**Background**

We build plate-working machines for steel fabricators. Our customers cut tank, frame and trailer parts from full plates and want a fiber laser cutting machine they can afford: open, with a single table. It will stand in the customer's own laser-safe room, whose door contacts switch off the laser source. Source, chiller and exhaust fan are bought separately.

**Goals**

- Cut mild steel from 1 to 30 mm thick, in sheets up to 4 x 2 m, with a 12 kW cutting head.
- Traverse at 90 m/min along and across the sheet, accelerating at 5 m/s² or more.
- Hold cut parts within ±0.2 mm over 1 m.
- Take full plates by crane and thin sheets by hand, at a sheet height of 650 to 850 mm.
- Draw air down past the sheet at 0.6 m/s or more where the head works, using the customer's 6,000 m³/h fan.
- Let one person clear the slag with a plate still on the table.

**Constraints**

- Floor space 6.5 x 3.3 m, operator's controls aside. Mass up to 5.5 t, without the plate.
- Supply 380 V, three-phase; about 8 kW without source and chiller.
- The laser's fiber may not bend tighter than 200 mm radius where it moves, or 100 mm where it lies still. Its plug, 39 x 34 mm, never comes off.
- Emergency stop of category 1 to IEC 60204-1.
- 60 machines a year. Build cost should stay near EUR 45,000 without source, chiller and fan.
- Our trade is steel fabrication and machining. We mill steel up to 1.7 m in one setting. Our brake folds sheet with several bends up to 1.6 m long; longer sheets get one bend only.

# The design

**What the plate and the speed demand**

1. **Loads.** A full plate weighs 4 x 2 x 0.03 x 7,850 = 1,884 kg, so the table carries 18.5 kN. I estimate the moving gantry at 460 kg and the cross saddle at 95 kg, both with their motors' inertia. At 5 m/s² they need 2.3 kN and 0.48 kN.

2. **The plate lies still and a gantry moves.** A moving table would sweep about twice the sheet's length, over 8 m, and the floor allows 6.5 m. With a gantry the machine is 5.81 m long. The rear overhang houses the electrics, which saves a separate cabinet.

**A bed that carries 1.9 t and still guides straight**

3. **Welded box sections.** Two girders of 200 x 450 x 12 are tied by 120 x 120 x 6 cross members in two layers, mostly 1,040 apart. An upper member between two bays carries a quarter of the plate and one slat frame, about 6.2 kN over 2,200. That gives 6,200 x 2,200 / 8 / 94,000 = 18 MPa and about 0.7 mm of sag, which the head's height control follows. Solid mineral-cast sides of the same outline would weigh 2.4 t against the girders' 1.3 t and take the machine to about 5.6 t, over the limit.

4. **Guide seats milled after welding.** Each girder carries a flat bar in four lengths of 1,280 to 1,345, since we mill 1.7 m in a setting. A 3 deep channel gives rail and rack a shoulder each, so straightness within a length comes from the cutter and not from the fitter.

5. **A table that is meant to burn.** Eighty loose slats, 4 thick and 50 apart, stand in four lift-out frames. Their tips lie 728 above the floor. Ten ball transfers stand 4 higher for sheets pushed by hand. The sheet stops rise only 1.5 above the tips, so over 1 mm sheet the nozzle clears them if it keeps more than 0.5 off the sheet.

**Air only where the head cuts**

6. **Four zones.** Spread over the whole field, 6,000 m³/h moves at 0.19 m/s. One bay of 1.04 x 2.1 m gets 1.67 / 2.18 = 0.76 m/s. A duct therefore runs along the middle, and each bay has a damper moved by an air cylinder. Funnels close the bays below and lead slag into eight wheeled pans, which roll out under the girders.

**Fast axes at this price**

7. **Rack and pinion for the long and cross axes.** A 4.7 m ball screw with a 35 mm root would whirl near 21.9 x 35 / 4,700² x 10⁷ = 347 rpm, while a 40 mm lead needs 2,250 rpm. Linear motors would do it, but not near EUR 45,000. The pinion feeds 200 a turn through a 5:1 reducer, so 1.5 m/s needs 2,250 motor rpm, within the motors' 3,000.

 | Axis | Motor | Rated force | Peak force | Needed at 5 m/s² |
 |---|---|---|---|---|
 | Long | 2 x 2 kW | 2.85 kN | 8.5 kN | 2.3 kN |
 | Cross | 1 kW | 0.72 kN | 2.1 kN | 0.48 kN |

 The long axis has a motor at each end, because one motor would drag the other end along through the beam. A jack bolt sets each pinion's backlash.

8. **A cast aluminium beam.** It is a ribbed channel, 198 deep and 189 high, in A356. With an 80 kg saddle at mid-span it sags 785 x 2,460³ / (48 x 70,000 x 60 x 10⁶) = 0.06 mm. A 6 mm steel box would weigh about the same bare, but its threads need 20 mm strips, 90 wide in all: 0.02 x 0.09 x 2.28 x 7,850 = 32 kg more, and another anneal. An extrusion die would not pay at 60 a year; a sand pattern does. Slanted ribs brace the open section against twist.

9. **A ball screw for height.** Its stroke is only 200, so a 16 x 10 screw suits it. The slide with its head weighs about 16 kg, or 157 N, against 718 N rated from the 400 W motor. This motor alone has a brake, because only this axis can fall.

10. **Ends of travel.** Limit switches let the nozzle reach from 25 to 4,305 along the bed, with the sheet lying from 30 to 4,030; across, they allow ±1,006 for ±1,000. Past 4,055 the gantry only parks: the controller keeps the laser off there, because the electrics lie under the deck behind the slats. At peak force the gantry stops in 1.5² / (2 x 18.5) = 0.061 m, and its switches open 70 before the buffers.

**One unbroken fiber**

11. **Three cable carriers.** They serve the gantry, the saddle and the slide. The fiber runs round them at radii of 201.5, 200 and 206. It enters through a split fitting in a 42 square window, which passes the plug. Water enters there too, outside the electrics bay.

12. **Stopping.** The stop button disables the laser and brakes the axes at once. Full speed takes 1.5 / 18.5 = 0.08 s to shed; torque goes off after 0.3 s, and the height brake drops. The controls stand on a separate console on casters. It is drawn beside the bed, but nobody may be in the room while the laser cuts, so the console must stand outside, with its cables led there.

**How the pieces are made**

- Bed, ducts, funnels: S235, sawn or laser cut, bent and welded. The bed goes out for annealing before milling.
- Slats and frames: S235, laser cut or sawn, only oiled, since they are renewed.
- Covers, decks and trays: DC01 of 2 or 3 mm, laser cut, bent and coated. The long cable tray comes in four lengths of 1,422 to suit the brake. The fascia's lower slope is welded on, because the front deck already has its one long bend.
- Carriage plates: S355, ground on both faces.
- Saddle and height unit: 6061 plate, milled and anodised; the screw's bearing blocks and nut bracket are S235.
- Beam: sand cast, heat treated outside, milled on the pad, top and feet. It is 2,430 long, past our 1.7 m for steel, so it is sized for a router's table; that a router mills it accurately enough has still to be confirmed.
- Bought: rails, racks, reducers, motors, head, bellows, carriers, electrics.

**Order of assembly and service**

1. Weld, anneal, mill, tap and paint the bed; level it on twelve feet.
2. Fit dampers, slat frames, slats, electrics and cable tray.
3. Push rails and racks against their shoulders and screw them down; fit carriages and drives.
4. Lower the beam and dowel it; add saddle, height unit and head.
5. Mount the head housing and the carriers, lay in the lines, then fit bellows, gantry covers and decks.
6. Roll in the pans, connect the console, test the stop circuit.

Slats lift out by hand. The gantry's end covers lift off with the cables in place; only the signal lamp on the far one must be unplugged.

**Check against the brief**

- Sheet 4 x 2 m: met, with 5 mm to spare at the tightest end and 6 mm at each side.
- 30 mm plate: table load met, with 18 MPa in the cross members and 1,600 x 980 / 8 / 3,100 = 63 MPa in the combs that hold the slats; yield at 235 MPa leaves 3.7 times that for the crane's landing. Cutting it at 12 kW: to be tested.
- 90 m/min: met. 5 m/s²: met, with peak force in reserve for drag.
- ±0.2 mm over 1 m: to be tested; the beam's twist matters most, and how well the seats' separately milled lengths line up. Both are to be worked out before release, as is heat: 10 K lets the beam outgrow the sheet by up to 1,000 x 10 x 9.5 x 10⁻⁶ = 0.1 mm.
- Sheet height: met, 728 mm.
- Hand loading: not shown. Balls line only the front and far edges; between them a full sheet, 63 kg at 1 mm, slides on the slats. Try the push, and add balls if it is too hard. Crane loading: met. If the tracks ended with the cutting field, the parked head housing would overhang the last 90 mm of a full plate. They run on to the rear by 250, two pitches of the racks' screws, so the housing parks 4,305 − 115 − 4,030 = 160 mm behind the plate, which leaves room for its swing; one pitch would leave only 35. The seats are 5,250 long, and three lengths of 1,700 would fall 150 short, hence the fourth.
- Air speed: 0.76 m/s by calculation with one damper open; to be tested. The ports pass 1.67 / 0.072 = 23 m/s; whether the fan keeps its flow against that is to be worked out. Two open while the head crosses a bay's edge would leave only 0.38 m/s. The controller therefore holds open only one damper and swaps the two once the nozzle has crossed the 120 wide member at the edge, or a cut along it would keep both moving; the air speed over the member and the dip as they swap are to be measured. For part of the swap's 200 / 300 = 0.7 s it falls below 0.6 m/s, so the cut must pause.
- Slag: met, as even a pan full of solid steel, 0.33 t, rolls at about 0.03 x 3.2 = 0.1 kN, but the pans clear the girders by only 5.5 mm and need a flat floor.
- Floor space: met, 5.81 x 2.95 m, with the cross carrier at full reach.
- Mass: met on an estimate of 4.5 t; to be weighed.
- Supply: met if it has a neutral for the 220 V circuits, which the buyer must confirm; motors 5.4 kW, 24 V and console about 0.6 kW.
- Fiber: met at rest, 100 mm as drawn, but with no margin. Where it moves, the drawn 200 mm isn't assured: it must stay in the outer layer of the cross carrier, yet nothing holds it there, and on the inner wall it bends at 192 − 17 = 175 mm. The carriers need shelves or wider loops; to be tested.
- Stop category 1: provided for; to be tested.
- EUR 45,000: not costed; due before release. Racks, folded sheet, one casting pattern and the electrics under the deck serve it.

Two further weak spots. The cross axis has only 9 mm between switch and buffer, so an overrun at full speed, braked at peak force throughout, still leaves 107 − 2,130 x 0.023 = 58 J for a buffer that takes 48 J regularly and 87 J once; it must then be replaced. Without braking, 107 J across and 518 J along would exceed the buffers. The gantry's 9 mm of spare braking distance leaves the control 6 ms to react, and that only with the saddle near mid-beam. With the saddle at one end, that end's motor has about 263 kg to stop and needs 1.5² x 263 / (2 x 4,270) = 0.069 m, which uses up the margin. A saddle or gantry that breaks through could hit someone, so safe ends of travel are missed on both axes, and shock absorbers must replace the buffers: for 107 J across and 263 x 1.5² / 2 = 296 J on each long track, plus the motor's push over their stroke. Their type and stroke are still to be worked out, with the longer tracks and stronger stops that they may need. Across, the blocks run off the rails after 11 mm of stroke and the saddle strikes the end covers after 14, so a longer stroke there needs longer rails and the covers' inner walls set farther out.

Release waits for these shock absorbers and all that they need; the model that follows doesn't have them yet.

design.py (build123d, millimetres) builds the pieces and their assembly, and ends with product, the parts list, where each made piece names the folder of its shop programs. Its other words: bodies: what moves as one, the first standing still; joins: how the copies of a body hold; joints: a tree, each at 0 in the pose drawn; after: joints that move first; holds_by: the pair that keeps a setting, or hand, or load; stops: copies that meet at the end of a range; couples: gears, screws, belts and cables; cables: drawn only; order: each copy with the way it comes from, and how far; show: about six seconds of the product at work; beside: lies by the product; slings: cloth or cord fast to two bodies; carries: the load of its use; yearly: how many are made in a year; spec: the ratings, loads, sizes and flows of such a product; drives: what moves each axis; tools: tool points with their payload; unit: two parts of one bought reducer or screw; tolerances: datums, sizes and fits that matter, by piece. Part 1 of 6:

FILE: design.py
"""Open single-table fiber laser cutter with a 4 x 2 m field and a 12 kW head.

x runs along the bed from the front of the slat field, y across it from its middle, z up from the floor.
The long axis is called Y and the cross axis X, as on the machine's control.
Gantry pieces take x from the optical axis, console pieces x and y from the console's near front corner.
"""
import math
from collections import defaultdict
from contextlib import contextmanager
from itertools import product as combinations

from build123d import *


UP, DOWN, REAR, FRONT, FAR, NEAR = (0, 0, 1), (0, 0, -1), (1, 0, 0), (-1, 0, 0), (0, 1, 0), (0, -1, 0)
SIDES = (-1, 1)  # near, far
CUT = Mode.SUBTRACT


def both(size, middle=0):
    return (middle - size, middle + size)


def row(count, pitch, middle=0):
    return [middle + pitch * (k - (count - 1) / 2) for k in range(count)]


def grid(xs, ys, zs):
    return list(combinations(*(v if isinstance(v, (list, tuple)) else [v] for v in (xs, ys, zs))))


def circle(count, diameter, start, z):
    turns = [math.radians(start + 360 * k / count) for k in range(count)]
    return [(diameter / 2 * math.cos(a), diameter / 2 * math.sin(a), z) for a in turns]


def shifted(points, x=0, y=0, z=0):
    return [(p[0] + x, p[1] + y, p[2] + z) for p in points]


def sided(points, side):
    return [(x, side * y, z) for x, y, z in points]


def level(points, **at):
    """The same points, moved along one axis onto another face."""
    return [(at.get("x", x), at.get("y", y), at.get("z", z)) for x, y, z in points]


# Threads and screws
PITCH = {3: 0.5, 4: 0.7, 5: 0.8, 6: 1, 8: 1.25, 10: 1.5, 12: 1.75, 24: 3}
TAP_DRILL = {3: 2.5, 4: 3.3, 5: 4.2, 6: 5, 8: 6.8, 10: 8.5, 12: 10.2, 24: 21}
CLEAR = {3: 3.4, 4: 4.5, 5: 5.5, 6: 6.6, 8: 9, 10: 11, 12: 13.5}
LONG_ROW_HOLE = 6  # for M5, in sheets whose screws lie 2 m apart
CLINCH = {4: (5.4, 7.9, 2), 5: (6.4, 8.7, 2), 6: (8.7, 11, 4)}  # press nuts for thin sheet: hole, body, height
COUNTERBORE = {4: 8, 5: 10, 6: 11, 8: 15, 10: 18}
CAP_HEAD = {3: (5.5, 2.5), 4: (7, 3), 5: (8.5, 4), 6: (10, 5), 8: (13, 6), 10: (16, 8), 12: (18, 10)}  # head, key
BUTTON_HEAD = {3: (5.7, 1.65, 2), 4: (7.6, 2.2, 2.5), 5: (9.5, 2.75, 3), 6: (10.5, 3.3, 4)}  # head, height, key
SKIN, DECK = 2, 3  # sheet of the covers, sheet of the decks
LEAD_IN, SHOULDER = 0.5, 3  # every rail and rack is pushed against a datum shoulder, cut in one setting with its seat

# From 1.5 m/s the gantry (460 kg with its rotors) brakes in 61; the saddle (95 kg) brings 58 J into its buffer, which bears 87
Y_RANGE, X_RANGE, Z_RANGE, FOCUS_RANGE = (-2125, 2295), (-1015, 1015), (-60, 140), (-16, 14)  # the last 250 of Y park the gantry clear of a plate on the crane

# Bed
BED_X, DECK_Z = (-380, 5290), 700
FRAME_PITCH, BAYS, FIELD_HALF = 1040, 4, 1050
FIELD_END = FRAME_PITCH * BAYS
BAY_X = row(BAYS, FRAME_PITCH, FIELD_END / 2)
RAIL_Z, SEAT_T, SEAT_W, SEAT_L, SEAT_JOINT, SEAT_Y = 600, 24.5, 140, 5250, 1280, 1222
GIRDER_W, GIRDER_H, GIRDER_WALL, GIRDER_Y = 200, 450, 12, 1200
GIRDER_IN, GIRDER_OUT = both(GIRDER_W / 2, GIRDER_Y)
GIRDER_TOP = RAIL_Z - SEAT_T
GIRDER_LOW = GIRDER_TOP - GIRDER_H
CAP_T, BRACKET_T, GRIND_STOCK, SEAT_STOCK = 6, 4, 0.5, 4.5
CROSS, CROSS_WALL, LOWER_Z, UPPER_Z = 120, 6, 270, 547  # box section, and the top faces of the two layers
VENT = 7  # in each box section that the welds close
CROSS_X = [BED_X[0] + CROSS / 2, *row(BAYS + 1, FRAME_PITCH, FIELD_END / 2)]
REAR_CROSS_X, REAR_PANEL_Y = BED_X[1] - CROSS / 2, (-1000, -300, 300, 1000)
COAMING_W, COAMING_WALL, COAMING_TOP = 50, 5, DECK_Z - DECK
COAMING_Y = FIELD_HALF + COAMING_W / 2
FOOT_X, FOOT_Y = (-300, *row(4, 1100, 2590), 5230), 1245
FOOT_RIM, FOOT_CONE, FOOT_TOP = 12, (26, 24), 22
FOOT_D, FOOT_H, FOOT_PLATE, FOOT_PLATE_T = 125, 28, (-40, 120), 40
FOOT_SPIGOT, FOOT_HEXAGON, STUD_TOP = (16, 14), (32, 47), 113

# Decks
DECK_HALF, DECK_SKIRT = 1120, 660
FASCIA_X, FASCIA_HALF, FASCIA_KNEE, FASCIA_FOOT = -480, 1312, 375, (-392, 160)
LIP_X, SEAM_X, SEAM_Y, SEAM = BED_X[0] - CAP_T, 4590, 270, 4
BALL_X, BALL_Y, BALL_SCREWS = -243, row(5, 455), 27
LEDGE_BALL_X, SIDE_STOP_X = row(5, 823, 2108), row(3, 820, FRAME_PITCH)
FRONT_STOP_Y, SHEET_STOP_W, SHEET_STOP_SCREWS, STOP_T = (-45, 410, 865), 40, 12, 12
SHEET_CORNER, SHEET_STOP_RISE = (30, 1000), 1.5  # over the slats: below the balls, and below the nozzle as it cuts 1 mm sheet
BEARER_HOLES = [y for stop in (-955, -500, *FRONT_STOP_Y) for y in both(SHEET_STOP_SCREWS, stop)]
FRONT_BEARER_X, REAR_BEARER_X = -COAMING_W / 2, BED_X[1] - COAMING_W / 2
FRONT_DECK_SCREWS, LEDGE_SCREWS = (-340, -60), row(6, 800, FIELD_END / 2)
MIDDLE_DECK_SCREWS, REAR_DECK_SCREWS = (4220, 4530), (4650, 5200)
REAR_BEARER_SCREWS = {-1: (BEARER_HOLES[2], BEARER_HOLES[5]), 1: (BEARER_HOLES[6],)}

# Slat table
TABLE_Z, SLAT_T, SLAT_H, SLAT_L, SLAT_X = 728, 4, 80, 2090, row(20, 50)
TOOTH_Y, TOOTH_PITCH, TOOTH_H, TOOTH_TIP, SLAT_NOTCH = row(52, 40), 40, 20, 3, 10
CARRIER_T, CARRIER_L, CARRIER_TOP, CARRIER_Y, SLOT_PLAY, NOTCH_PLAY = 5, 1030, 690, row(5, 500), 0.8, 2
FRAME_TUBE, FRAME_TUBE_WALL, FRAME_TUBE_L = 50, 4, 2080
FRAME_TUBE_X = both((CARRIER_L - FRAME_TUBE) / 2)

# Fume extraction. Funnels and pans close each bay below; its four ports (0.072 m2) pass 6000 m3/h at 23 m/s
DUCT_END, DUCT_HALF, DUCT_TOP, DUCT_LIP = 5330, 230, 420, 11
PORT, PORT_X, PORT_Z = (180, 100), (-300, 100), 345
DAMPER_X, DAMPER_STROKE, DAMPER_PLAY, DAMPER_SIDE_PLAY, LUG_X, LUG_T, LUG_H = (-410, 210), 200, 0.3, 1.5, 0, 5, 40
CYLINDER_X, CYLINDER_L, CYLINDER_H = -400, 300, 25
CYLINDER_SCREWS = grid((-12, CYLINDER_L + 12), both(14), 0)
PIPE_Y, PIPE_Z = -DUCT_HALF - 9, row(8, 7, 378)
PIPE_OVER, PIPE_LEAN = DUCT_TOP + 14, 40  # each pipe slants up and crosses its damper low, clear of the burn shield
FUNNEL_Y, FUNNEL_L, FUNNEL_HALF, FUNNEL_THROAT, FUNNEL_KNEE, FUNNEL_RIM = 671, 852, (FRAME_PITCH - CROSS) / 2, 230, 330, 25
PAN, PAN_Z, PAN_WHEEL, PAN_WHEEL_Y = (450, 850), (12, 120), (80, 22), both(330)
PAN_HANDLE, PAN_HANDLE_D, PAN_HANDLE_R, PAN_HANDLE_Z = (200, 155), 12, 24, 104  # width and reach
SHIELD_T, SHIELD_HALF, SHIELD_SLOPE = 6, DUCT_HALF + 25, 32

# Profile guides (ISO 12090-1 sizes 30, 25 and 15)
# Long rails and racks come in butted lengths, and are drawn in one
GUIDES = {
    "Y": dict(w=28, h=26, pitch=80, count=64, length=5080, screw=8, sunk=12, block=(98, 60, 45), holes=20, thread=8, deep=10),
    "X": dict(w=23, h=22, pitch=60, count=38, length=2260, screw=6, sunk=9, block=(84, 48, 40), holes=17.5, thread=6, deep=8),
    "Z": dict(w=15, h=15, pitch=60, count=7, length=390, screw=4, sunk=5, block=(62, 34, 28), holes=13, thread=4, deep=5),
}

# Rack drives: helical teeth of module 2, 30 on the pinion; 5:1 reducers
PINION_FEED, RATIO = 200, 5  # mm a turn
PITCH_R = PINION_FEED / (2 * math.pi)
RACK_W, RACK_H, RACK_SUNK, RACK_PITCH, RACK_HOLE = 22, 24, 7, 125, 13  # from the pitch line: to the back, to the holes
RACKS = {"Y": (4790, 38), "X": (2200, 18)}  # length, screws
DRIVE_PLATE, DRIVE_SCREWS, DRIVE_SLOT, DRIVE_WINDOW = (170, 120, 20), grid(both(75), both(42), 0), 14, 98
SLOT_WASHER = (8.4, 16, 1.6)  # ISO 7089, under the heads that clamp the slots
REDUCER_PILOT, REDUCER_H, REDUCER_SHAFT, REDUCER_SCREWS = 90, 110, (32, 75), circle(4, 120, 45, 0)
PINION_Z, PINION_FACE, PINION_RECESS, END_WASHER = (-88, -38), 28, (42, 12), (9, 40, 4)  # the shaft ends 1 short of the recess
SERVO_FLANGE, SERVO_PILOT, SERVO_SHAFT, SERVO_SCREWS = 130, 110, (22, 55), circle(4, 145, 45, 0)
SERVO_L = {"Y": 200, "X": 150}
JACK, JACK_Y, JACK_SCREWS, JACK_BOLT = (70, 25, 20), 77.5, both(22), 40
STOP, STOP_SCREWS, TRACK_BUFFER, Z_BUFFER = (60, 36, 38), both(10), (34, 30), (15, 20)  # buffers: diameter, length
SENSOR_L, Z_SENSOR_L, SENSOR_GAP = 55, 23, 1  # set by the thread, held by a lock nut

# Gantry ends
GANTRY_X = 2080
Y_RAIL, Y_RACK = 1268, 1186
Y_PINION, Y_MOTOR_X = Y_RACK + PITCH_R, 390
SEAT_CHANNEL = (Y_RACK - RACK_W - SEAT_Y, Y_RAIL + GUIDES["Y"]["w"] / 2 - SEAT_Y)
CARRIAGE_X, CARRIAGE_Y, CARRIAGE_Z = (-60, 560), (1132, 1343), (645, 669.5)
CARRIAGE_MID = sum(CARRIAGE_X) / 2
TRACK_X = GANTRY_X + CARRIAGE_MID + sum(Y_RANGE) / 2  # middle of the rails and racks
Y_BLOCK_X, Y_SENSOR_X, Y_STOP_Y = both(250, CARRIAGE_MID), both(255, CARRIAGE_MID), 1218
Y_STRIKER_X = (CARRIAGE_X[0] + STOP[0] / 2, CARRIAGE_X[1] - STOP[0] / 2)
Y_STOP_X = (Y_RANGE[1] - Y_RANGE[0] + CARRIAGE_X[1] - CARRIAGE_X[0] + STOP[0]) / 2 + TRACK_BUFFER[1]
RISER_X, RISER_Y, RISER_TUBE, RISER_W, RISER_Z = 240, 1230, (100, 120, 8), 126, (CARRIAGE_Z[1] + 22, 828, 850)
RISER_STOCK, STAY_W, STAY_TOP, STAY_FEET, STAY_SCREWS = 3, 110, 985, grid(both(40), 62, 0), grid(both(35), 0, (925, 970))
RISER_SCREWS, HAND_HOLE = grid(both(22), both(30), 0), (90, 56)
BEAM_BOLTS, BEAM_DOWEL = grid(both(22), (-62, -31), 0), (0, -46, 0)  # from the riser's axis
PUMP_AT, DISTRIBUTOR_AT, PUMP_SCREWS = (125, 1270), (42, 1240), grid(0, both(58), 0)
OIL_Y, OIL_INSET = 1286, 70  # where the oil lines pass the carriage, from each block
OIL_X = (Y_BLOCK_X[0] + OIL_INSET, Y_BLOCK_X[1] - OIL_INSET)
HUB_AT, HUB_SCREWS, HUB_PORTS = (125, 1175), grid(both(40), 0, 0), row(5, 13)

# Beam
BEAM_X, BEAM_Z, BEAM_HALF = (202, 400), (856, 1045), 1140
BEAM_FOOT_END, BEAM_FOOT_T, BEAM_PAD_Y = 1215, 30, 1095  # 2430 long, for the router's table
BEAM_WEB, BEAM_FLANGE, BEAM_RIB, BEAM_CELLS, BEAM_CELL, BEAM_SLANT, BEAM_DRAFT = 14, 20, 12, 12, 188, 35, 1
BEAM_STOCK, SPOT_FACE = 2.5, 22
GUARD_Z, GUARD_SCREWS, GUARD_HOLE = (1025, 1082), grid(BEAM_X[1], row(5, 440), 1035), 5.8  # ISO 273 coarse, for M5
X_FRONT_RAIL, X_TOP_RAIL, X_BLOCK_Y = (196, 893), 372, both(62)
X_PINION, X_STOP_X, X_SENSOR_Y = 275, 216, both(94)
X_RACK, X_STOP_Y = X_PINION + PITCH_R, X_RANGE[1] + STOP[0] + TRACK_BUFFER[1]
BEAM_LAND = (X_RACK + RACK_W, X_TOP_RAIL - GUIDES["X"]["w"] / 2)  # the shoulders of rack and top rail

# Saddle and Z unit
SADDLE_HALF, SADDLE_X, SADDLE_Z = 108, (156, 454), (1085, 1115)
SADDLE_HUB, SADDLE_PORT = (428, 0), (170, 58)
SADDLE_DISTRIBUTOR, SADDLE_OIL_PORTS, SLIDE_DISTRIBUTOR = (400, 0), ((X_TOP_RAIL, 0), (170, -58)), (-72, 1130)
Z_BODY_X, Z_BODY_Z, Z_FLOOR, Z_CHANNEL, Z_SEAT = (118, 156), (845, 1240), 138, 52, 147
SADDLE_SCREWS = grid(SADDLE_X[0], (-96, -30, 30, 96), 1100)
GUSSET_Y, GUSSET, GUSSET_TOE, GUSSET_FRONT, GUSSET_UNDER = 96, (90, 16, 110), 35, (35, 85), (24, 69)
Z_RAIL_Y, Z_RAIL_MID, Z_BLOCK_Z = both(76), 1043, (940, 1060)
SCREW_X, SCREW_LEAD = 115, 10
SLIDE_X, SLIDE_HALF, SLIDE_Z = (72, 90), 100, (905, 1095)
NUT_Z, NUT_HALF, NUT_SLIDE_SCREWS, NUT_SCREWS = (955, 995), 42, both(28), circle(4, 38, 45, 0)
TOP_BEARING_Z = (NUT_Z[1] + Z_RANGE[1] + Z_BUFFER[1], NUT_Z[1] + Z_RANGE[1] + Z_BUFFER[1] + 32)
FOOT_BEARING_Z = (NUT_Z[0] + Z_RANGE[0] - Z_BUFFER[1] - 20, NUT_Z[0] + Z_RANGE[0] - Z_BUFFER[1])
BEARING_BLOCK, BEARING_SCREWS, Z_BUFFER_Y, RETAINER_SCREWS, BEARING_W = (46, 96), both(40), both(32), both(21), 8
TOP_BEARING_D, FOOT_BEARING_D, BEARING_FLOAT, NUT_D, Z_SERVO_PILOT = 28, 26, 0.5, 28, 50
BEARING_NIP = 0.4  # the top rings stand so far out of their seat, for the retainer to clamp them
RETAINER_T = 6
RACE_TOP = TOP_BEARING_Z[1] + BEARING_NIP
COUPLING_Z, MOTOR_PLATE_Z = (1202, 1238), (1240, 1255)
MOTOR_PLATE_SCREWS, Z_SERVO_SCREWS, Z_SERVO_L = grid(147, both(42), 0), circle(4, 70, 45, 0), 150
Z_SENSORS = [(Z_FLOOR - 0.5, 0, 902), (Z_FLOOR - 0.5, -25, 1128)]
HEAD_PLATE_X, HEAD_PLATE_HALF, HEAD_PLATE_Z = (60, 72), 90, (940, 1210)
HEAD_PLATE_SCREWS, HEAD_PLATE_DOWELS = grid(0, both(76), (975, 1025)), grid(0, both(76), 1000)
HEAD_DOWEL_D, HEAD_SLOT_PLAY = 8, 0.06  # the near dowel places the head plate, and the far one clocks it in a slot
HEAD_SLOT = (11, HEAD_DOWEL_D + HEAD_SLOT_PLAY)  # along and across the line of the dowels
NOZZLE_Z = TABLE_Z - 10 - Z_RANGE[0]  # reaches the slats before its limit switch opens
HEAD_SCREWS = grid(HEAD_PLATE_X[0], both(30), (965, 1100))  # the head's mount, 4 x M6
CARRIER_SCREWS = grid(HEAD_PLATE_X[0], both(25), 1190)
LENS_Z, PLUG_TOP = 250, 550  # over the nozzle
PLUG_WATER = grid(-22, both(7), 430)  # the tips of the QBH plug's water nipples, out and in

# Head housing
HOUSING_X = (-115, 35, 168, 456, 662)  # door front, seam, notch, step, overhang
HOUSING_Z = (843, 1086, 1287, 1420)  # bottom, notch, overhang, roof
HOUSING_HALF, HOUSING_MOUTH, ROUND = SADDLE_HALF + SKIN, 480, 15  # behind the mouth the underside is open, to lay the lines in
HOUSING_SCREWS, HOUSING_BACK_SCREWS = grid(137, 0, (1175, 1225)), grid(0, both(70), 1100)
CATCH_L, CATCH_H, CATCH_PAD, CATCH_SCREWS = {"Housing": 45, "Console": 88}, 16, 5, grid(both(7), 0, 0)
HOUSING_HINGE_Z, HOUSING_CATCH = (900, 1302), (HOUSING_X[0] + SKIN, 30, HOUSING_Z[3] - SKIN - CATCH_PAD)
PANEL_X, PANEL_Z = (172, 450), (1145, 1300)
PANEL_SCREWS = grid((PANEL_X[0] + 12, PANEL_X[1] - 12), 0, (PANEL_Z[0] + 12, PANEL_Z[1] - 12))
DOOR_LIGHT, COVER_LIGHT, LIGHT_W = (1217, 350), (1255, 1038, 110), 14  # middle and length
HINGE_SCREWS, HINGE_OFF = grid(17, 0, both(15)), 6
LATCH_AT, LATCH_REACH, LATCH_SCREWS = (0, HOUSING_HALF, 1130), 60, grid(3, 0, both(20))  # on the far side

# Gantry covers
COVER_X, COVER_Y, COVER_Z, COVER_HEM = (70, 460), (1148, CARRIAGE_Y[1] + SKIN), (640, 1140), 712
LOW_COVERS = {"front": (-275, 69, 735), "rear": (461, 640, 712)}  # from, to, top
LOW_Y = (CARRIAGE_Y[0] - SKIN, COVER_Y[1])
COVER_SCREW_Z, COVER_SCREWS = 657, {"front": (-30, 55), "tall": (110, 420), "rear": (478, 535)}
RIB, RIB_WALL, RIB_X, RIB_Y, SHIELD_TOP = (290, 30, 15), 1.5, -100, both(45, sum(LOW_Y) / 2), 820
COVER_PORT, COVER_PORT_SIZE, LAMP_AT, LAMP_SCREWS = (1290, 1030), (40, 36, 10), (125, 1270), circle(3, 48, 0, 0)
OIL_HATCH = dict(x=-75, z=-400)  # a second service panel on the far end cover, to fill the oil pump
PORT_SLOT, PORT_PLATE_Y, PORT_PLATE_Z, PORT_SCREWS = 24, (1245, 1326), (716, 1066), grid(0, 1255, (750, 940))

# Bellows
Y_BELLOWS_Y, Y_BELLOWS_HALF, Y_BELLOWS_Z, Y_PLEAT, FRAME_T = 1230, 96, (625, 668), (27, 28), 4  # pleat: depth, pitch
Y_FRAME_SCREWS, Y_FRAME_Z, Y_TAB = both(60), 657, 14
FRONT_BELLOWS = (BED_X[0] + FRAME_T, GANTRY_X + CARRIAGE_X[0] - FRAME_T)
REAR_BELLOWS = (GANTRY_X + CARRIAGE_X[1] + FRAME_T, BED_X[1] - FRAME_T)
X_BELLOWS_X, X_BELLOWS_Z, X_BELLOWS_HEM, X_PLEAT = (150, 445), (846, 1106), 1070, (19, 20)
X_BELLOWS = (HOUSING_HALF + FRAME_T, CARRIAGE_Y[1] - FRAME_T)
APRON_Z, APRON_SCREWS = 838, grid(BEAM_X[0], row(6, 400), 866)
X_FRAME_INNER, X_FRAME_OUTER = grid((200, 400), 0, 1120), grid((180, 420), 0, 1120)

# Cable carriers: width, depth, middle of the two runs, place of the fixed and the moving run's end away from the loop
CHAIN_WALL, CHAIN_END, CHAIN_FLANGE, CHAIN_EAR = 1.5, 50, 15, 15
TRAY_Y, TRAY_Z, TRAY_X, LID_PLAY = (-1540, -1332), (575, 615), (-380, 5310), 1.5
TRAY_L = (TRAY_X[1] - TRAY_X[0]) / 4  # tray and lid in lengths that the brake takes
TRAY_MIDS, TRAY_SCREWS, BRACKET_SCREW = row(4, TRAY_L, sum(TRAY_X) / 2), grid(both(400), (-1525, -1345), TRAY_Z[0]), 26
Y_CHAIN = dict(w=164, h=55, link=65, x=1500, y=-1436, z=(604.5, 1017.5), fixed=2880, moving=515, layers=(10, -5))
LID_L = (TRAY_X[1] - Y_CHAIN["fixed"] - 2) / 2
LID_MIDS, LID_SCREWS = row(2, LID_L, TRAY_X[1] - LID_L), grid(both(450), TRAY_Y[0], TRAY_Z[1] - 12)
X_TRAY_X, X_TRAY_Z, X_TRAY_LOW, X_TRAY_STEP = (466, 626), (975, 1092), 1012, -235
X_ARM_Y, X_ARM_SCREWS, X_ARM_TOP, X_LID_SCREWS = (-1125, -1000, -420, 330, 1000), (869, 1034), (478, 614), row(3, 480, -790)
X_CHAIN = dict(w=120, h=50, link=55, x=546, y=645, z=(1002, 1386), fixed=X_TRAY_STEP - 10 - CHAIN_END, moving=HOUSING_HALF, layers=(-8, 8))
Z_CHAIN = dict(w=80, h=50, link=50, x=(0, 420), z=1555, moving=1365, fixed=HOUSING_Z[3])
BOX_X, BOX_Z = (290, X_TRAY_X[1]), (970, X_TRAY_Z[1] + SKIN)
TOW_T, TOW_REAR, TOW_RIB, TOW_FORK, TOW_SCREW_X = 6, 606, 1004, 64, (545, 590)

# Services
SERVICE_X, SERVICE_OUT, SERVICE_Z = (5055, 5285), -1517, (150, TRAY_Z[0])
SERVICE_MID = sum(SERVICE_X) / 2
SERVICE_SCREWS, SERVICE_COVER_SCREWS = grid(both(95, SERVICE_MID), -GIRDER_OUT, (175, 520)), grid(SERVICE_X, -1322, (220, 500))
FITTINGS = grid(5215, SERVICE_OUT, (410, 455, 500))
SERVICE_LAP_SCREWS = grid(SERVICE_X[1] - 19, SERVICE_OUT, (260, 540))
WATER_FITTINGS, AIR_FITTING = grid(SERVICE_X[1], -1440, (300, 345)), (SERVICE_X[1], -1390, 262)
FIBER_ENTRY, FIBER_WINDOW, ENTRY_T, ENTRY_SCREWS = (SERVICE_X[1], -1474, 205), 42, 12, grid(0, both(14), both(31))  # passes the QBH plug with its nipples
CONSOLE_PORTS = ((5040, -GIRDER_IN, 350), (40, -GIRDER_Y, GIRDER_LOW))  # into the near girder, and out of its floor ahead of the pans
GIRDER_PORTS, GIRDER_PORT_D = grid(row(3, 62, SERVICE_MID - 7), -GIRDER_OUT, 350), 50
GAS_BLOCK, GAS_VALVE, REGULATOR, GAS_FOOT = (FITTINGS[1][0], FITTINGS[1][2]), (5137, 235), (5221, AIR_FITTING[2]), 42
CHUTE_X, CHUTE_Y, CHUTE_Z = (2715, 2815), (-1580, -1465), (170, 270)

# Electrics under the rear deck: place on the panel, and length, width and height of the case
PANEL_BEARER_X, PANEL_BEARER, BOARD_X, BOARD_Y = (4300, 5090), 80, (4260, 5130), (-1040, -246)
BOARD_TOP, BOARD_SCREW_Y, PANEL_BEARER_WALL = LOWER_Z + BRACKET_T, (-1020, -260), 5
UNITS = {
    "Y drive": ([(4760, -980), (4760, -870)], (200, 90, 185)),
    "X drive": ([(4760, -765)], (200, 80, 185)),
    "Z drive": ([(4760, -680)], (200, 55, 170)),
    "Line filter": ([(4450, -900)], (190, 60, 70)),
    "Contactor": ([(4450, -815), (4450, -755)], (85, 45, 95)),
    "Safety relay": ([(4450, -695)], (100, 45, 115)),
    "Power supply": ([(4450, -615)], (125, 85, 128)),
    "Motion controller": ([(4450, -480)], (170, 130, 45)),
    "Valve island": ([(4450, -320)], (110, 90, 60)),
    "Terminal row": ([(5005, -800)], (55, 300, 45)),
}
LUG, LUG_SCREW = 3, 9
BED_EARTH, GANTRY_EARTH, SADDLE_EARTH = (4980, -GIRDER_IN, 400), (340, -1311, CARRIAGE_Z[1]), (372, -20, SADDLE_Z[1])
HEAD_EARTH, CONSOLE_EARTH, EARTH_H, EARTH_THREAD = (HEAD_PLATE_X[0], 70, 1160), (240, 400), 16, 8
PCB, PCB_AT, PCB_HOLES, STANDOFF, PCB_PLUG_H = (160, 100, 1.6), (4760, -480), grid(row(3, 74), both(44), 0), 10, 12
FAN, FAN_AT, OUTLET_AT, FAN_SCREWS, FILTER_T = 120, (-650, 348), (650, 348), grid(0, both(52.5), both(52.5)), 14
GLANDS = {name: (BED_X[1] + SKIN, y, z) for name, y, z in (("mains", -825, 348), ("laser", -760, 395))}
ISOLATOR_AT, ISOLATOR_CASE = (-420, 348), (48, 52)
BREAKERS_AT, BREAKER_CASE, BREAKER_SCREWS = (BED_X[1] + SKIN, -950, 348), (72, 150, 100), grid(0, both(86), both(45))
PANEL_EARTH = (BED_X[1], -500, 395)
ISOLATOR_SCREWS = grid(BED_X[1] + SKIN, both(27, ISOLATOR_AT[0]), both(27, ISOLATOR_AT[1]))

# Console
CONSOLE_AT, CONSOLE_TURN = (-782, -2232), -23.4
CONSOLE_X, CONSOLE_W, CONSOLE_Z = (-33, 23, 331), 510, (55, 1143)  # door front, seam, back
CONSOLE_FLOOR, CONSOLE_HINGE_Z, CASTERS = 20, (143, 1006), grid((32, 308), (35, 475), 55)  # the thick floor keeps it up at 10 degrees with the door open
DESK_X, DESK_Z = (-58, 258), 1185
STOP_BUTTON, BUTTONS, BUTTON_L = (103, 0, 1020), grid(103, 0, row(5, -67, 816)), 45  # 22.3 holes to IEC 60947-5-1
STOP_COLLAR = (22.3, 55, 1)
HANDLE_SCREWS = grid(CONSOLE_X[0], 455, (555, 695))
CONSOLE_CATCH = (CONSOLE_X[0] + SKIN, 440, CONSOLE_Z[1] - SKIN - CATCH_PAD)
MONITOR, MONITOR_AT, MONITOR_TILT, VESA = (22, 510, 338), (278, 255, 1393), 30, grid(0, both(50), both(50))  # VESA 100
STAND_W, CONSOLE_PORT = 230, (305, 255)
KEYBOARD_AT, MOUSE_AT = (36, 303), (135, 85)
CONSOLE_GLANDS, CONSOLE_TERMINALS = grid(row(3, 50, 200), CONSOLE_W, 175), (140, CONSOLE_W / 2)
PC, PC_Z, PC_FLANGE, PC_SCREWS = (110, 300, 280), 620, 6, grid(CONSOLE_X[2], both(162, CONSOLE_W / 2), both(110, 620))


# Features that the pieces are built with
def block(x, y, z, mode=Mode.ADD):
    with Locations((min(x), min(y), min(z))):
        Box(abs(x[1] - x[0]), abs(y[1] - y[0]), abs(z[1] - z[0]), align=(Align.MIN,) * 3, mode=mode)


def rods(d, points, way, length, mode=Mode.ADD):
    with Locations(*[Plane(origin=p, z_dir=way).location for p in points]):
        Cylinder(d / 2, length, align=(Align.CENTER, Align.CENTER, Align.MIN), mode=mode)


def holes(d, points, way, depth):
    rods(d, points, way, depth, CUT)


def tapped(size, points, way, depth):
    """Blind threads, drilled two pitches deeper."""
    holes(TAP_DRILL[size], points, way, depth + 2 * PITCH[size])
    holes(size, points, way, depth)


def counterbored(size, points, way, sunk, through):
    holes(CLEAR[size], points, way, through)
    holes(COUNTERBORE[size], points, way, sunk)


def seat(d, point, way, depth):
    """A bore for a bearing or a pilot, with its lead-in."""
    holes(d, [point], way, depth)
    with Locations(Plane(origin=point, z_dir=way).location):
        Cone(d / 2 + LEAD_IN, d / 2, LEAD_IN, align=(Align.CENTER, Align.CENTER, Align.MIN), mode=CUT)


def section_plane(axis, at):
    """The plane across an axis; its sketch takes the two other coordinates in their order."""
    return {"x": Plane.YZ.offset(at), "y": Plane.XZ.offset(-at), "z": Plane.XY.offset(at)}[axis]


def sketch(plane, corners):
    """An outline through corners (u, v), or (u, v, radius) where they are rounded."""
    with BuildSketch(plane) as outline:
        Polygon(*[c[:2] for c in corners], align=None)
        for corner in corners:
            if len(corner) == 3:
                fillet(outline.vertices().sort_by_distance(corner[:2])[0], corner[2])
    return outline.sketch


def prism(axis, span, corners, mode=Mode.ADD):
    way = {"x": REAR, "y": FAR, "z": UP}[axis]
    extrude(sketch(section_plane(axis, min(span)), corners), abs(span[1] - span[0]), dir=way, mode=mode)


def rectangle(u, v, *radius):
    return [(u[0], v[0], *radius), (u[1], v[0], *radius), (u[1], v[1], *radius), (u[0], v[1], *radius)]


def tube(axis, span, u, v, wall):
    """Cold-formed box section."""
    prism(axis, span, rectangle(u, v, 2 * wall))
    prism(axis, span, rectangle((u[0] + wall, u[1] - wall), (v[0] + wall, v[1] - wall), wall), CUT)


def fold(axis, span, line, t=SKIN, radius=None):
    """Sheet bent about an axis. The line is its face on the outside of the first bend."""
    points = [Vector(p) for p in line]
    runs = [(b - a).normalized() for a, b in zip(points, points[1:])]
    turns = [math.copysign(1, a.cross(b).Z) for a, b in zip(runs, runs[1:])]
    normals = [Vector(-run.Y, run.X) * turns[0] for run in runs]
    mitres = [normals[0], *((a + b) / (1 + a.dot(b)) for a, b in zip(normals, normals[1:])), normals[-1]]
    faces = []
    for depth in (0, t):
        radii = [[], *([(radius or t) + (t - depth if turn == turns[0] else depth)] for turn in turns), []]
        faces.append([(p.X + m.X * depth, p.Y + m.Y * depth, *r) for p, m, r in zip(points, mitres, radii)])
    prism(axis, span, faces[0] + faces[1][::-1])


def inside(span, margin):
    return (min(span) + margin, max(span) - margin)


def turned(profile, mode=Mode.ADD):
    """A round body about z from (radius, z)."""
    revolve(sketch(Plane.XZ, profile), Axis.Z, mode=mode)


def hexagon(across, z, mode=Mode.ADD):
    prism("z", z, [p[:2] for p in circle(6, across / math.cos(math.pi / 6), 0, 0)], mode)


def guide_holes(axis, middle=0):
    return row(GUIDES[axis]["count"], GUIDES[axis]["pitch"], middle)


def block_holes(axis, middles):
    return [v for middle in middles for v in both(GUIDES[axis]["holes"], middle)]


def rack_holes(axis):
    return row(RACKS[axis][1], RACK_PITCH)


def unit_screws(name):
    return grid(both(UNITS[name][1][0] / 2 + LUG_SCREW), 0, 0)


def catch_screws(name):
    return shifted(CATCH_SCREWS, CATCH_L[name] - 15)


def cover_port(y, grow=0):
    width, height, radius = COVER_PORT_SIZE
    return rectangle(both(width / 2 + grow, y), both(height / 2 + grow, COVER_PORT[1]), radius + grow)


def lid_screws(middle):
    """Those of the lids' screws that fall on one length of the long tray."""
    return [s for x in LID_MIDS for s in shifted(LID_SCREWS, x - middle) if abs(s[0]) < TRAY_L / 2]


def hinge_holes(seam, leaf, y, heights):
    """Screw holes of the fixed (1) or the moving (-1) leaves."""
    return [(seam - 1 + leaf * x, y, height + z) for height in heights for x, _, z in HINGE_SCREWS]


def chain_end_holes(chain):
    """In an end bracket's floor: along the chain from its outer end, and across."""
    return list(combinations((15, 35), both(chain["w"] / 2 - 20)))


def chain_flange_holes(chain):
    """In a flange's ears: across the chain, and up."""
    return list(combinations(both(chain["w"] / 2 + 8), both(15)))


def chain_window(chain):
    return both(chain["w"] / 2 - 6), both(chain["h"] / 2 - 4)


def duct_outline(low, play):
    """Round the duct and the lips of its floor, from below on the near side."""
    flank = [(DUCT_HALF + DUCT_LIP + play, low), (DUCT_HALF + DUCT_LIP + play, LOWER_Z + DECK + play), (DUCT_HALF + play, LOWER_Z + DECK + play), (DUCT_HALF + play, DUCT_TOP + play, 2 * DECK)]
    return [(-y, *rest) for y, *rest in flank] + flank[::-1]


# Hole patterns that two pieces share
Y_CHAIN_FIXED = [(Y_CHAIN["fixed"] - a, Y_CHAIN["y"] + b, TRAY_Z[0]) for a, b in chain_end_holes(Y_CHAIN)]
Y_CHAIN_MOVING = [(Y_CHAIN["moving"], Y_CHAIN["y"] + b, Y_CHAIN["z"][1] + c) for b, c in chain_flange_holes(Y_CHAIN)]
X_CHAIN_FIXED = [(X_CHAIN["x"] + b, X_CHAIN["fixed"] + a, X_TRAY_Z[0]) for a, b in chain_end_holes(X_CHAIN)]
X_CHAIN_MOVING = [(X_CHAIN["x"] + b, X_CHAIN["moving"], X_CHAIN["z"][1] + c) for b, c in chain_flange_holes(X_CHAIN)]
Z_CHAIN_FACES = (Z_CHAIN["x"][0] + Z_CHAIN["h"] / 2 + DECK, Z_CHAIN["x"][1] - Z_CHAIN["h"] / 2 - DECK)
Z_CHAIN_MOVING = [(Z_CHAIN_FACES[0], b, Z_CHAIN["moving"] + a) for a, b in chain_end_holes(Z_CHAIN)]
Z_CHAIN_FIXED = [(Z_CHAIN_FACES[1], b, Z_CHAIN["fixed"] + a) for a, b in chain_end_holes(Z_CHAIN)]
DECK_BALL_SCREWS = grid(BALL_X, [y for ball in BALL_Y for y in both(BALL_SCREWS, ball)], DECK_Z)
BEAM_LID_SCREWS = grid(X_TRAY_X[1], X_LID_SCREWS, X_TRAY_Z[1] - 12)
LEDGE_BALL_SCREWS = [x for ball in LEDGE_BALL_X for x in both(BALL_SCREWS, ball)]
LEDGE_STOP_SCREWS = [x for stop in SIDE_STOP_X for x in both(SHEET_STOP_SCREWS, stop)]
LEDGE_HOLES = {-1: LEDGE_SCREWS, 1: LEDGE_BALL_SCREWS + LEDGE_STOP_SCREWS}
REAR_PANEL_SCREWS = grid(BED_X[1] + SKIN, REAR_PANEL_Y, (LOWER_Z - CROSS / 2, UPPER_Z - CROSS / 2))
REAR_PANEL_NUTS = ISOLATOR_SCREWS + shifted(BREAKER_SCREWS, *BREAKERS_AT) + shifted(FAN_SCREWS, BED_X[1] + SKIN, *OUTLET_AT)
GAS_SCREWS = [(x + dx, -GIRDER_OUT - BRACKET_T, z) for x, z in (GAS_BLOCK, GAS_VALVE, REGULATOR) for dx in both(GAS_FOOT)]
Y_SENSORS = grid(Y_SENSOR_X, Y_RACK - RACK_HOLE + 2, RAIL_Z + RACK_H + SENSOR_GAP)  # each opens as it runs off the rack's end
X_SENSORS = grid(X_RACK + RACK_HOLE + 3, X_SENSOR_Y, BEAM_Z[1] + RACK_H + SENSOR_GAP)
Y_OILER, X_OILER = (487, Y_RACK, RAIL_Z + RACK_H + SENSOR_GAP), (X_RACK - 3, 97, BEAM_Z[1] + RACK_H + SENSOR_GAP)  # over the racks' teeth
SLIDE_OIL_SCREWS = [(HEAD_PLATE_X[0], SLIDE_DISTRIBUTOR[0], SLIDE_DISTRIBUTOR[1] + y) for _, y, _ in PUMP_SCREWS]
TOW_SCREWS = grid(TOW_SCREW_X, [y - 20 for y in X_ARM_Y[:2]], X_TRAY_Z[0])
LATCH_KEEPER = shifted([LATCH_AT], LATCH_REACH)
PC_HOLES = shifted(PC_SCREWS, -CONSOLE_X[2], -CONSOLE_W / 2, -PC_Z)
X_DRIVE_SCREWS = [(X_PINION - y, x, SADDLE_Z[1]) for x, y, _ in DRIVE_SCREWS]


# ---------------------------------------------------------------- bed
def girder(side):
    with BuildPart() as p:
        tube("x", BED_X, both(GIRDER_W / 2), (0, GIRDER_H), GIRDER_WALL)
        if side < 0:
            holes(GIRDER_PORT_D, shifted(GIRDER_PORTS, y=GIRDER_Y, z=-GIRDER_LOW), FAR, GIRDER_W)
            holes(6, shifted(SERVICE_SCREWS, y=GIRDER_Y, z=-GIRDER_LOW), FAR, GIRDER_WALL)
            holes(5, shifted(GAS_SCREWS, y=GIRDER_Y + BRACKET_T, z=-GIRDER_LOW), FAR, GIRDER_WALL)
            holes(6, shifted([BED_EARTH], y=GIRDER_Y, z=-GIRDER_LOW), NEAR, GIRDER_WALL)
            for point, way in zip(shifted(CONSOLE_PORTS, y=GIRDER_Y, z=-GIRDER_LOW), (NEAR, UP)):
                holes(GIRDER_PORT_D, [point], way, GIRDER_WALL)
    return p.part


def make_near_girder():
    return girder(-1)


def make_far_girder():
    return girder(1)


def make_girder_cap():
    """Closes a girder and carries the fixed end of a bellows."""
    inner, outer = both(Y_BELLOWS_HALF, Y_BELLOWS_Y - GIRDER_Y)
    half, top = GIRDER_W / 2, Y_BELLOWS_Z[1]
    with BuildPart() as p:
        prism("x", both(CAP_T / 2), [(-half, GIRDER_LOW), (half, GIRDER_LOW), (half, RAIL_Z), (outer, Y_BELLOWS_Z[0]), (outer, top), (inner, top), (inner, RAIL_Z), (-half, GIRDER_TOP)])
        holes(CLEAR[4], grid(-CAP_T / 2, [Y_BELLOWS_Y - GIRDER_Y + y for y in Y_FRAME_SCREWS], Y_FRAME_Z), REAR, CAP_T)
        holes(20, grid(-CAP_T / 2, 0, GIRDER_LOW + 60), REAR, CAP_T)  # vent for stress relief
    return p.part


def rail_seat(span):
    """Flat bar, milled to a channel after welding; its two walls are the shoulders of rack and rail.
    A track's seat is in four lengths, which the shop's longest mill takes."""
    def within(xs):
        return [x for x in xs if min(span) < x < max(span)]
    stops = within(x + d for x in both(Y_STOP_X) for d in STOP_SCREWS)
    with BuildPart() as p:
        block(span, both(SEAT_W / 2), (-SEAT_T, SHOULDER))
        block(span, SEAT_CHANNEL, (0, SHOULDER), CUT)
        tapped(8, grid(within(guide_holes("Y")), Y_RAIL - SEAT_Y, 0) + grid(stops, Y_STOP_Y - SEAT_Y, 0), DOWN, 14)
        tapped(6, grid(within(rack_holes("Y")), Y_RACK - RACK_HOLE - SEAT_Y, 0), DOWN, 15)
    return p.part


def make_left_rail_seat():
    return rail_seat((-SEAT_JOINT, 0))


def make_right_rail_seat():
    return rail_seat((0, SEAT_JOINT))


def make_left_end_seat():
    return rail_seat((-SEAT_L / 2, -SEAT_JOINT))


def make_right_end_seat():
    return rail_seat((SEAT_JOINT, SEAT_L / 2))


def cross_member(screws=()):
    with BuildPart() as p:
        tube("y", both(GIRDER_IN), both(CROSS / 2), (-CROSS, 0), CROSS_WALL)
        holes(VENT, [(0, 600, -CROSS)], UP, CROSS_WALL)
        if screws:
            holes(5, grid(CROSS / 2, screws, -CROSS / 2), FRONT, CROSS_WALL)
    return p.part


def make_cross_member():
    return cross_member()


def make_rear_cross_member():
    return cross_member(REAR_PANEL_Y)


def coaming(side):
    """The rim of the slat field, which carries the decks and ledges."""
    with BuildPart() as p:
        tube("x", BED_X, both(COAMING_W / 2), (UPPER_Z - COAMING_TOP, 0), COAMING_WALL)
        holes(5, grid([*FRONT_DECK_SCREWS, *LEDGE_HOLES[side], *MIDDLE_DECK_SCREWS, *REAR_DECK_SCREWS], 0, 0), DOWN, COAMING_WALL)
    return p.part


def make_near_coaming():
    return coaming(-1)


def make_far_coaming():
    return coaming(1)


def bearer(screws=()):
    with BuildPart() as p:
        tube("y", both(FIELD_HALF), both(COAMING_W / 2), (UPPER_Z - COAMING_TOP, 0), COAMING_WALL)
        holes(VENT, [(0, 0, 0)], DOWN, COAMING_WALL)
        if screws:
            holes(5, grid(0, screws, 0), DOWN, COAMING_WALL)
    return p.part


def make_deck_bearer():
    return bearer()


def make_tapped_bearer():
    return bearer(BEARER_HOLES)


def make_ball_bearer():
    """Carries the front row of ball transfers."""
    return bearer([y for _, y, _ in DECK_BALL_SCREWS])


def make_seam_bearer():
    """Closes the seam between the rear decks from below."""
    with BuildPart() as p:
        tube("x", inside((SEAM_X, REAR_BEARER_X), COAMING_W / 2), both(FRAME_TUBE / 2), (-FRAME_TUBE, 0), FRAME_TUBE_WALL)
        holes(VENT, [(SEAM_X + 100, 0, -FRAME_TUBE)], UP, FRAME_TUBE_WALL)
    return p.part


def make_foot_plate():
    with BuildPart() as p:
        block(FOOT_PLATE, both(50), (-FOOT_PLATE_T, 0))
        holes(24, [(0, 0, 0)], DOWN, FOOT_PLATE_T)
    return p.part


def make_tray_bracket():
    """Its foot is welded to the girder's outer face, at y = 0."""
    reach = TRAY_Y[0] + GIRDER_OUT
    with BuildPart() as p:
        fold("y", (reach, -30), [(0, -40), (0, 0), (40, 0)], BRACKET_T)
        prism("x", (0, BRACKET_T), [(-30, -120), (-30, -12), (reach, -12), (reach, -40)])
        fold("z", (-120, -30), [(0, -30), (0, 0), (40, 0)], BRACKET_T)
        holes(4, grid(BRACKET_SCREW, [y + GIRDER_OUT for _, y, _ in TRAY_SCREWS[:2]], 0), DOWN, BRACKET_T)
    return p.part


def make_side_bracket():
    """An open bracket at mid bed; nothing of the machine itself rests on it."""
    with BuildPart() as p:
        fold("y", (CHUTE_Y[1], -GIRDER_OUT), [(CHUTE_X[0], CHUTE_Z[0]), (CHUTE_X[1], CHUTE_Z[0]), (CHUTE_X[1], CHUTE_Z[1])], BRACKET_T)
        block((CHUTE_X[1] - BRACKET_T, CHUTE_X[1]), (CHUTE_Y[0], -GIRDER_OUT), (CHUTE_Z[0] + 12, CHUTE_Z[1]))
    return p.part


# ---------------------------------------------------------------- fume extraction and slag
def duct(span):
    fold("x", span, [(-DUCT_HALF, LOWER_Z + DECK), (-DUCT_HALF, DUCT_TOP), (DUCT_HALF, DUCT_TOP), (DUCT_HALF, LOWER_Z + DECK)], DECK)


def duct_port(x, z):
    prism("y", both(DUCT_HALF + 10), rectangle(both(PORT[0] / 2, x), both(PORT[1] / 2, z), 10), CUT)


def make_bay_duct():
    with BuildPart() as p:
        duct(both(FRAME_PITCH / 2))
        for x in PORT_X:
            duct_port(x, PORT_Z)
        holes(CLINCH[5][0], shifted(CYLINDER_SCREWS, CYLINDER_X, z=DUCT_TOP), DOWN, DECK)
    return p.part


def make_rear_duct():
    with BuildPart() as p:
        duct((FIELD_END, DUCT_END))
    return p.part


def make_duct_floor():
    with BuildPart() as p:
        block((-CROSS / 2, DUCT_END), both(DUCT_HALF + DUCT_LIP), (0, DECK))
    return p.part


def make_duct_cap():
    with BuildPart() as p:
        block((-DECK, 0), both(DUCT_HALF), (0, DUCT_TOP - LOWER_Z - DECK))
    return p.part


def make_damper():
    """A saddle that slides along the duct. Open, its front end clears one pair of ports and its windows meet the other."""
    half, top, low = DUCT_HALF + DAMPER_SIDE_PLAY + DECK, DAMPER_PLAY + DECK, PORT_Z - PORT[1] / 2 - 12 - DUCT_TOP
    with BuildPart() as p:
        fold("x", DAMPER_X, [(-half, low), (-half, top), (half, top), (half, low)], DECK)
        duct_port(PORT_X[1] - DAMPER_STROKE, PORT_Z - DUCT_TOP)
        prism("z", (0, top), rectangle((DAMPER_X[0] - 20, CYLINDER_X + CYLINDER_L + 30), both(30), 6), CUT)  # round the cylinder
    return p.part


def make_damper_lug():
    with BuildPart() as p:
        prism("x", (0, LUG_T), [(-30, 0), (30, 0), (18, LUG_H, 5), (-18, LUG_H, 5)])
        holes(CLEAR[10], [(0, 0, CYLINDER_H - DAMPER_PLAY - DECK)], REAR, LUG_T)
    return p.part


def make_funnel():
    """Walls a bay off from its neighbours, and reaches down to the rim of its pan."""
    flank = [(FUNNEL_THROAT, GIRDER_LOW), (FUNNEL_HALF, FUNNEL_KNEE), (FUNNEL_HALF, 510)]
    with BuildPart() as p:
        fold("y", both(FUNNEL_L / 2), [(-x, z) for x, z in flank[::-1]] + flank, DECK)
        prism("z", both(10, GIRDER_LOW), rectangle(both(FUNNEL_THROAT - FUNNEL_RIM), both(FUNNEL_L / 2 - FUNNEL_RIM), 20), CUT)
    return p.part


def make_funnel_end():
    top = LOWER_Z + DECK
    half = FUNNEL_THROAT + (FUNNEL_HALF - FUNNEL_THROAT) * (top - GIRDER_LOW) / (FUNNEL_KNEE - GIRDER_LOW)
    with BuildPart() as p:
        prism("y", both(DECK / 2), [(-half, top), (-FUNNEL_THROAT, GIRDER_LOW, 2 * DECK), (FUNNEL_THROAT, GIRDER_LOW, 2 * DECK), (half, top)])
    return p.part

def make_slag_pan():
    """Rolls in under its funnel on four wheels."""
    x, y, (low, top) = both(PAN[0] / 2), both(PAN[1] / 2), PAN_Z
    with BuildPart() as p:
        fold("y", inside(y, 2 * DECK + 1), [(x[0], top), (x[0], low), (x[1], low), (x[1], top)], DECK)
        fold("x", inside(x, 2 * DECK + 1), [(y[0], top), (y[0], low), (y[1], low), (y[1], top)], DECK)
        holes(10.5, grid(x[0], PAN_WHEEL_Y, PAN_WHEEL[0] / 2), REAR, PAN[0])
    return p.part


def make_pan_handle():
    """Reaches to just inside the girder's outer face."""
    (near, far), reach = both(PAN_HANDLE[0] / 2), PAN_HANDLE[1]
    with BuildPart() as p:
        with BuildLine():
            FilletPolyline((near, 0), (near, reach), (far, reach), (far, 0), radius=PAN_HANDLE_R)
        with BuildSketch(Plane.XZ):
            with Locations((near, 0)):
                Circle(PAN_HANDLE_D / 2)
        sweep()
    return p.part


def make_bulkhead():
    """Keeps sparks and dust out of the electrics bay. The silicone round duct and air pipes is left off."""
    low, top = LOWER_Z - 60, UPPER_Z - 60
    with BuildPart() as p:
        prism("x", (0, SKIN), [(-GIRDER_IN + 0.5, low), *duct_outline(low, 0.5), (GIRDER_IN - 0.5, low), (GIRDER_IN - 0.5, top), (-GIRDER_IN + 0.5, top)])
        prism("x", (0, SKIN), rectangle(both(3.5, PIPE_Y), inside(PIPE_Z, -3.5), 3), CUT)
    return p.part


def make_bay_floor():
    """Closes the electrics bay from below."""
    with BuildPart() as p:
        block(inside((FIELD_END, REAR_CROSS_X), 10), both(GIRDER_IN), (-SKIN, 0))
    return p.part


# ---------------------------------------------------------------- slat table
def make_frame_tube():
    with BuildPart() as p:
        tube("y", both(FRAME_TUBE_L / 2), both(FRAME_TUBE / 2), (0, FRAME_TUBE), FRAME_TUBE_WALL)
    return p.part


def make_slat_carrier():
    low, floor = UPPER_Z + FRAME_TUBE, TABLE_Z - SLAT_H + SLAT_NOTCH
    left, right = both(CARRIER_L / 2)
    comb = [c for x in SLAT_X for a, b in [both((SLAT_T + SLOT_PLAY) / 2, x)] for c in ((a, CARRIER_TOP), (a, floor), (b, floor), (b, CARRIER_TOP))]
    with BuildPart() as p:
        prism("y", both(CARRIER_T / 2), [(right, low), (left, low), (left, CARRIER_TOP), *comb, (right, CARRIER_TOP)])
    return p.part


def make_burn_shield():
    """A bare ridge under the middle carrier that keeps the beam off the duct, sheds slugs, and is renewed with its frame."""
    slope = math.radians(SHIELD_SLOPE)
    ridge = UPPER_Z + FRAME_TUBE + 2 * SHIELD_T * (1 / math.cos(slope) - 1)
    eaves = ridge - SHIELD_HALF * math.tan(slope)
    with BuildPart() as p:
        fold("x", both(FUNNEL_HALF - 8), [(-SHIELD_HALF, eaves), (0, ridge), (SHIELD_HALF, eaves)], SHIELD_T)
    return p.part


def make_slat():
    root, half = SLAT_H - TOOTH_H, SLAT_L / 2
    teeth = [c for y in TOOTH_Y for c in ((y - TOOTH_PITCH / 2, root), (y - TOOTH_TIP / 2, SLAT_H), (y + TOOTH_TIP / 2, SLAT_H))]
    notches = [c for y in CARRIER_Y[::-1] for a, b in [both((CARRIER_T + NOTCH_PLAY) / 2, y)] for c in ((b, 0), (b, SLAT_NOTCH), (a, SLAT_NOTCH), (a, 0))]
    with BuildPart() as p:
        prism("x", both(SLAT_T / 2), [(-half, 0), (-half, root), *teeth, (TOOTH_Y[-1] + TOOTH_PITCH / 2, root), (half, root), (half, 0), *notches])
    return p.part


# ---------------------------------------------------------------- decks
def deck_skirt(side, span, inner):
    fold("x", span, [(inner, DECK_Z), (side * DECK_HALF, DECK_Z), (side * DECK_HALF, DECK_SKIRT)], DECK)


def make_front_deck():
    """Deck and fascia in one."""
    with BuildPart() as p:
        fold("y", both(FASCIA_HALF), [(0, DECK_Z), (FASCIA_X, DECK_Z), (FASCIA_X, FASCIA_KNEE)], DECK)
        for side in SIDES:
            block((LIP_X, 0), (side * (DECK_HALF - 2 * DECK - 2), side * FASCIA_HALF), (COAMING_TOP, DECK_Z), CUT)
            deck_skirt(side, (BED_X[0], 0), side * FIELD_HALF)
        holes(CLEAR[5], grid(FRONT_DECK_SCREWS, both(COAMING_Y), DECK_Z), DOWN, DECK)
        holes(CLEAR[5], grid(FRONT_BEARER_X, [y for stop in FRONT_STOP_Y for y in both(SHEET_STOP_SCREWS, stop)], DECK_Z), DOWN, DECK)
        holes(CLEAR[5], DECK_BALL_SCREWS, DOWN, DECK)
    return p.part


def make_fascia_apron():
    """The fascia's lower slope, welded on since the brake takes only one bend of this length."""
    slope = math.dist((FASCIA_X, FASCIA_KNEE), FASCIA_FOOT)
    with BuildPart() as p:
        block(both(FASCIA_HALF), (-slope, -1.3), (0, DECK))
    return p.part


def make_fascia_cheek():
    with BuildPart() as p:
        prism("y", both(DECK / 2), [(LIP_X - 2, DECK_Z), (FASCIA_X, DECK_Z, 2 * DECK), (FASCIA_X, FASCIA_KNEE), FASCIA_FOOT, (LIP_X - 2, FASCIA_FOOT[1])])
    return p.part


def ledge(side):
    with BuildPart() as p:
        deck_skirt(side, (SEAM / 2, FIELD_END - SEAM / 2), side * FIELD_HALF)
        holes(CLEAR[5], grid(LEDGE_HOLES[side], side * COAMING_Y, DECK_Z), DOWN, DECK)
    return p.part


def make_near_ledge():
    return ledge(-1)


def make_far_ledge():
    return ledge(1)
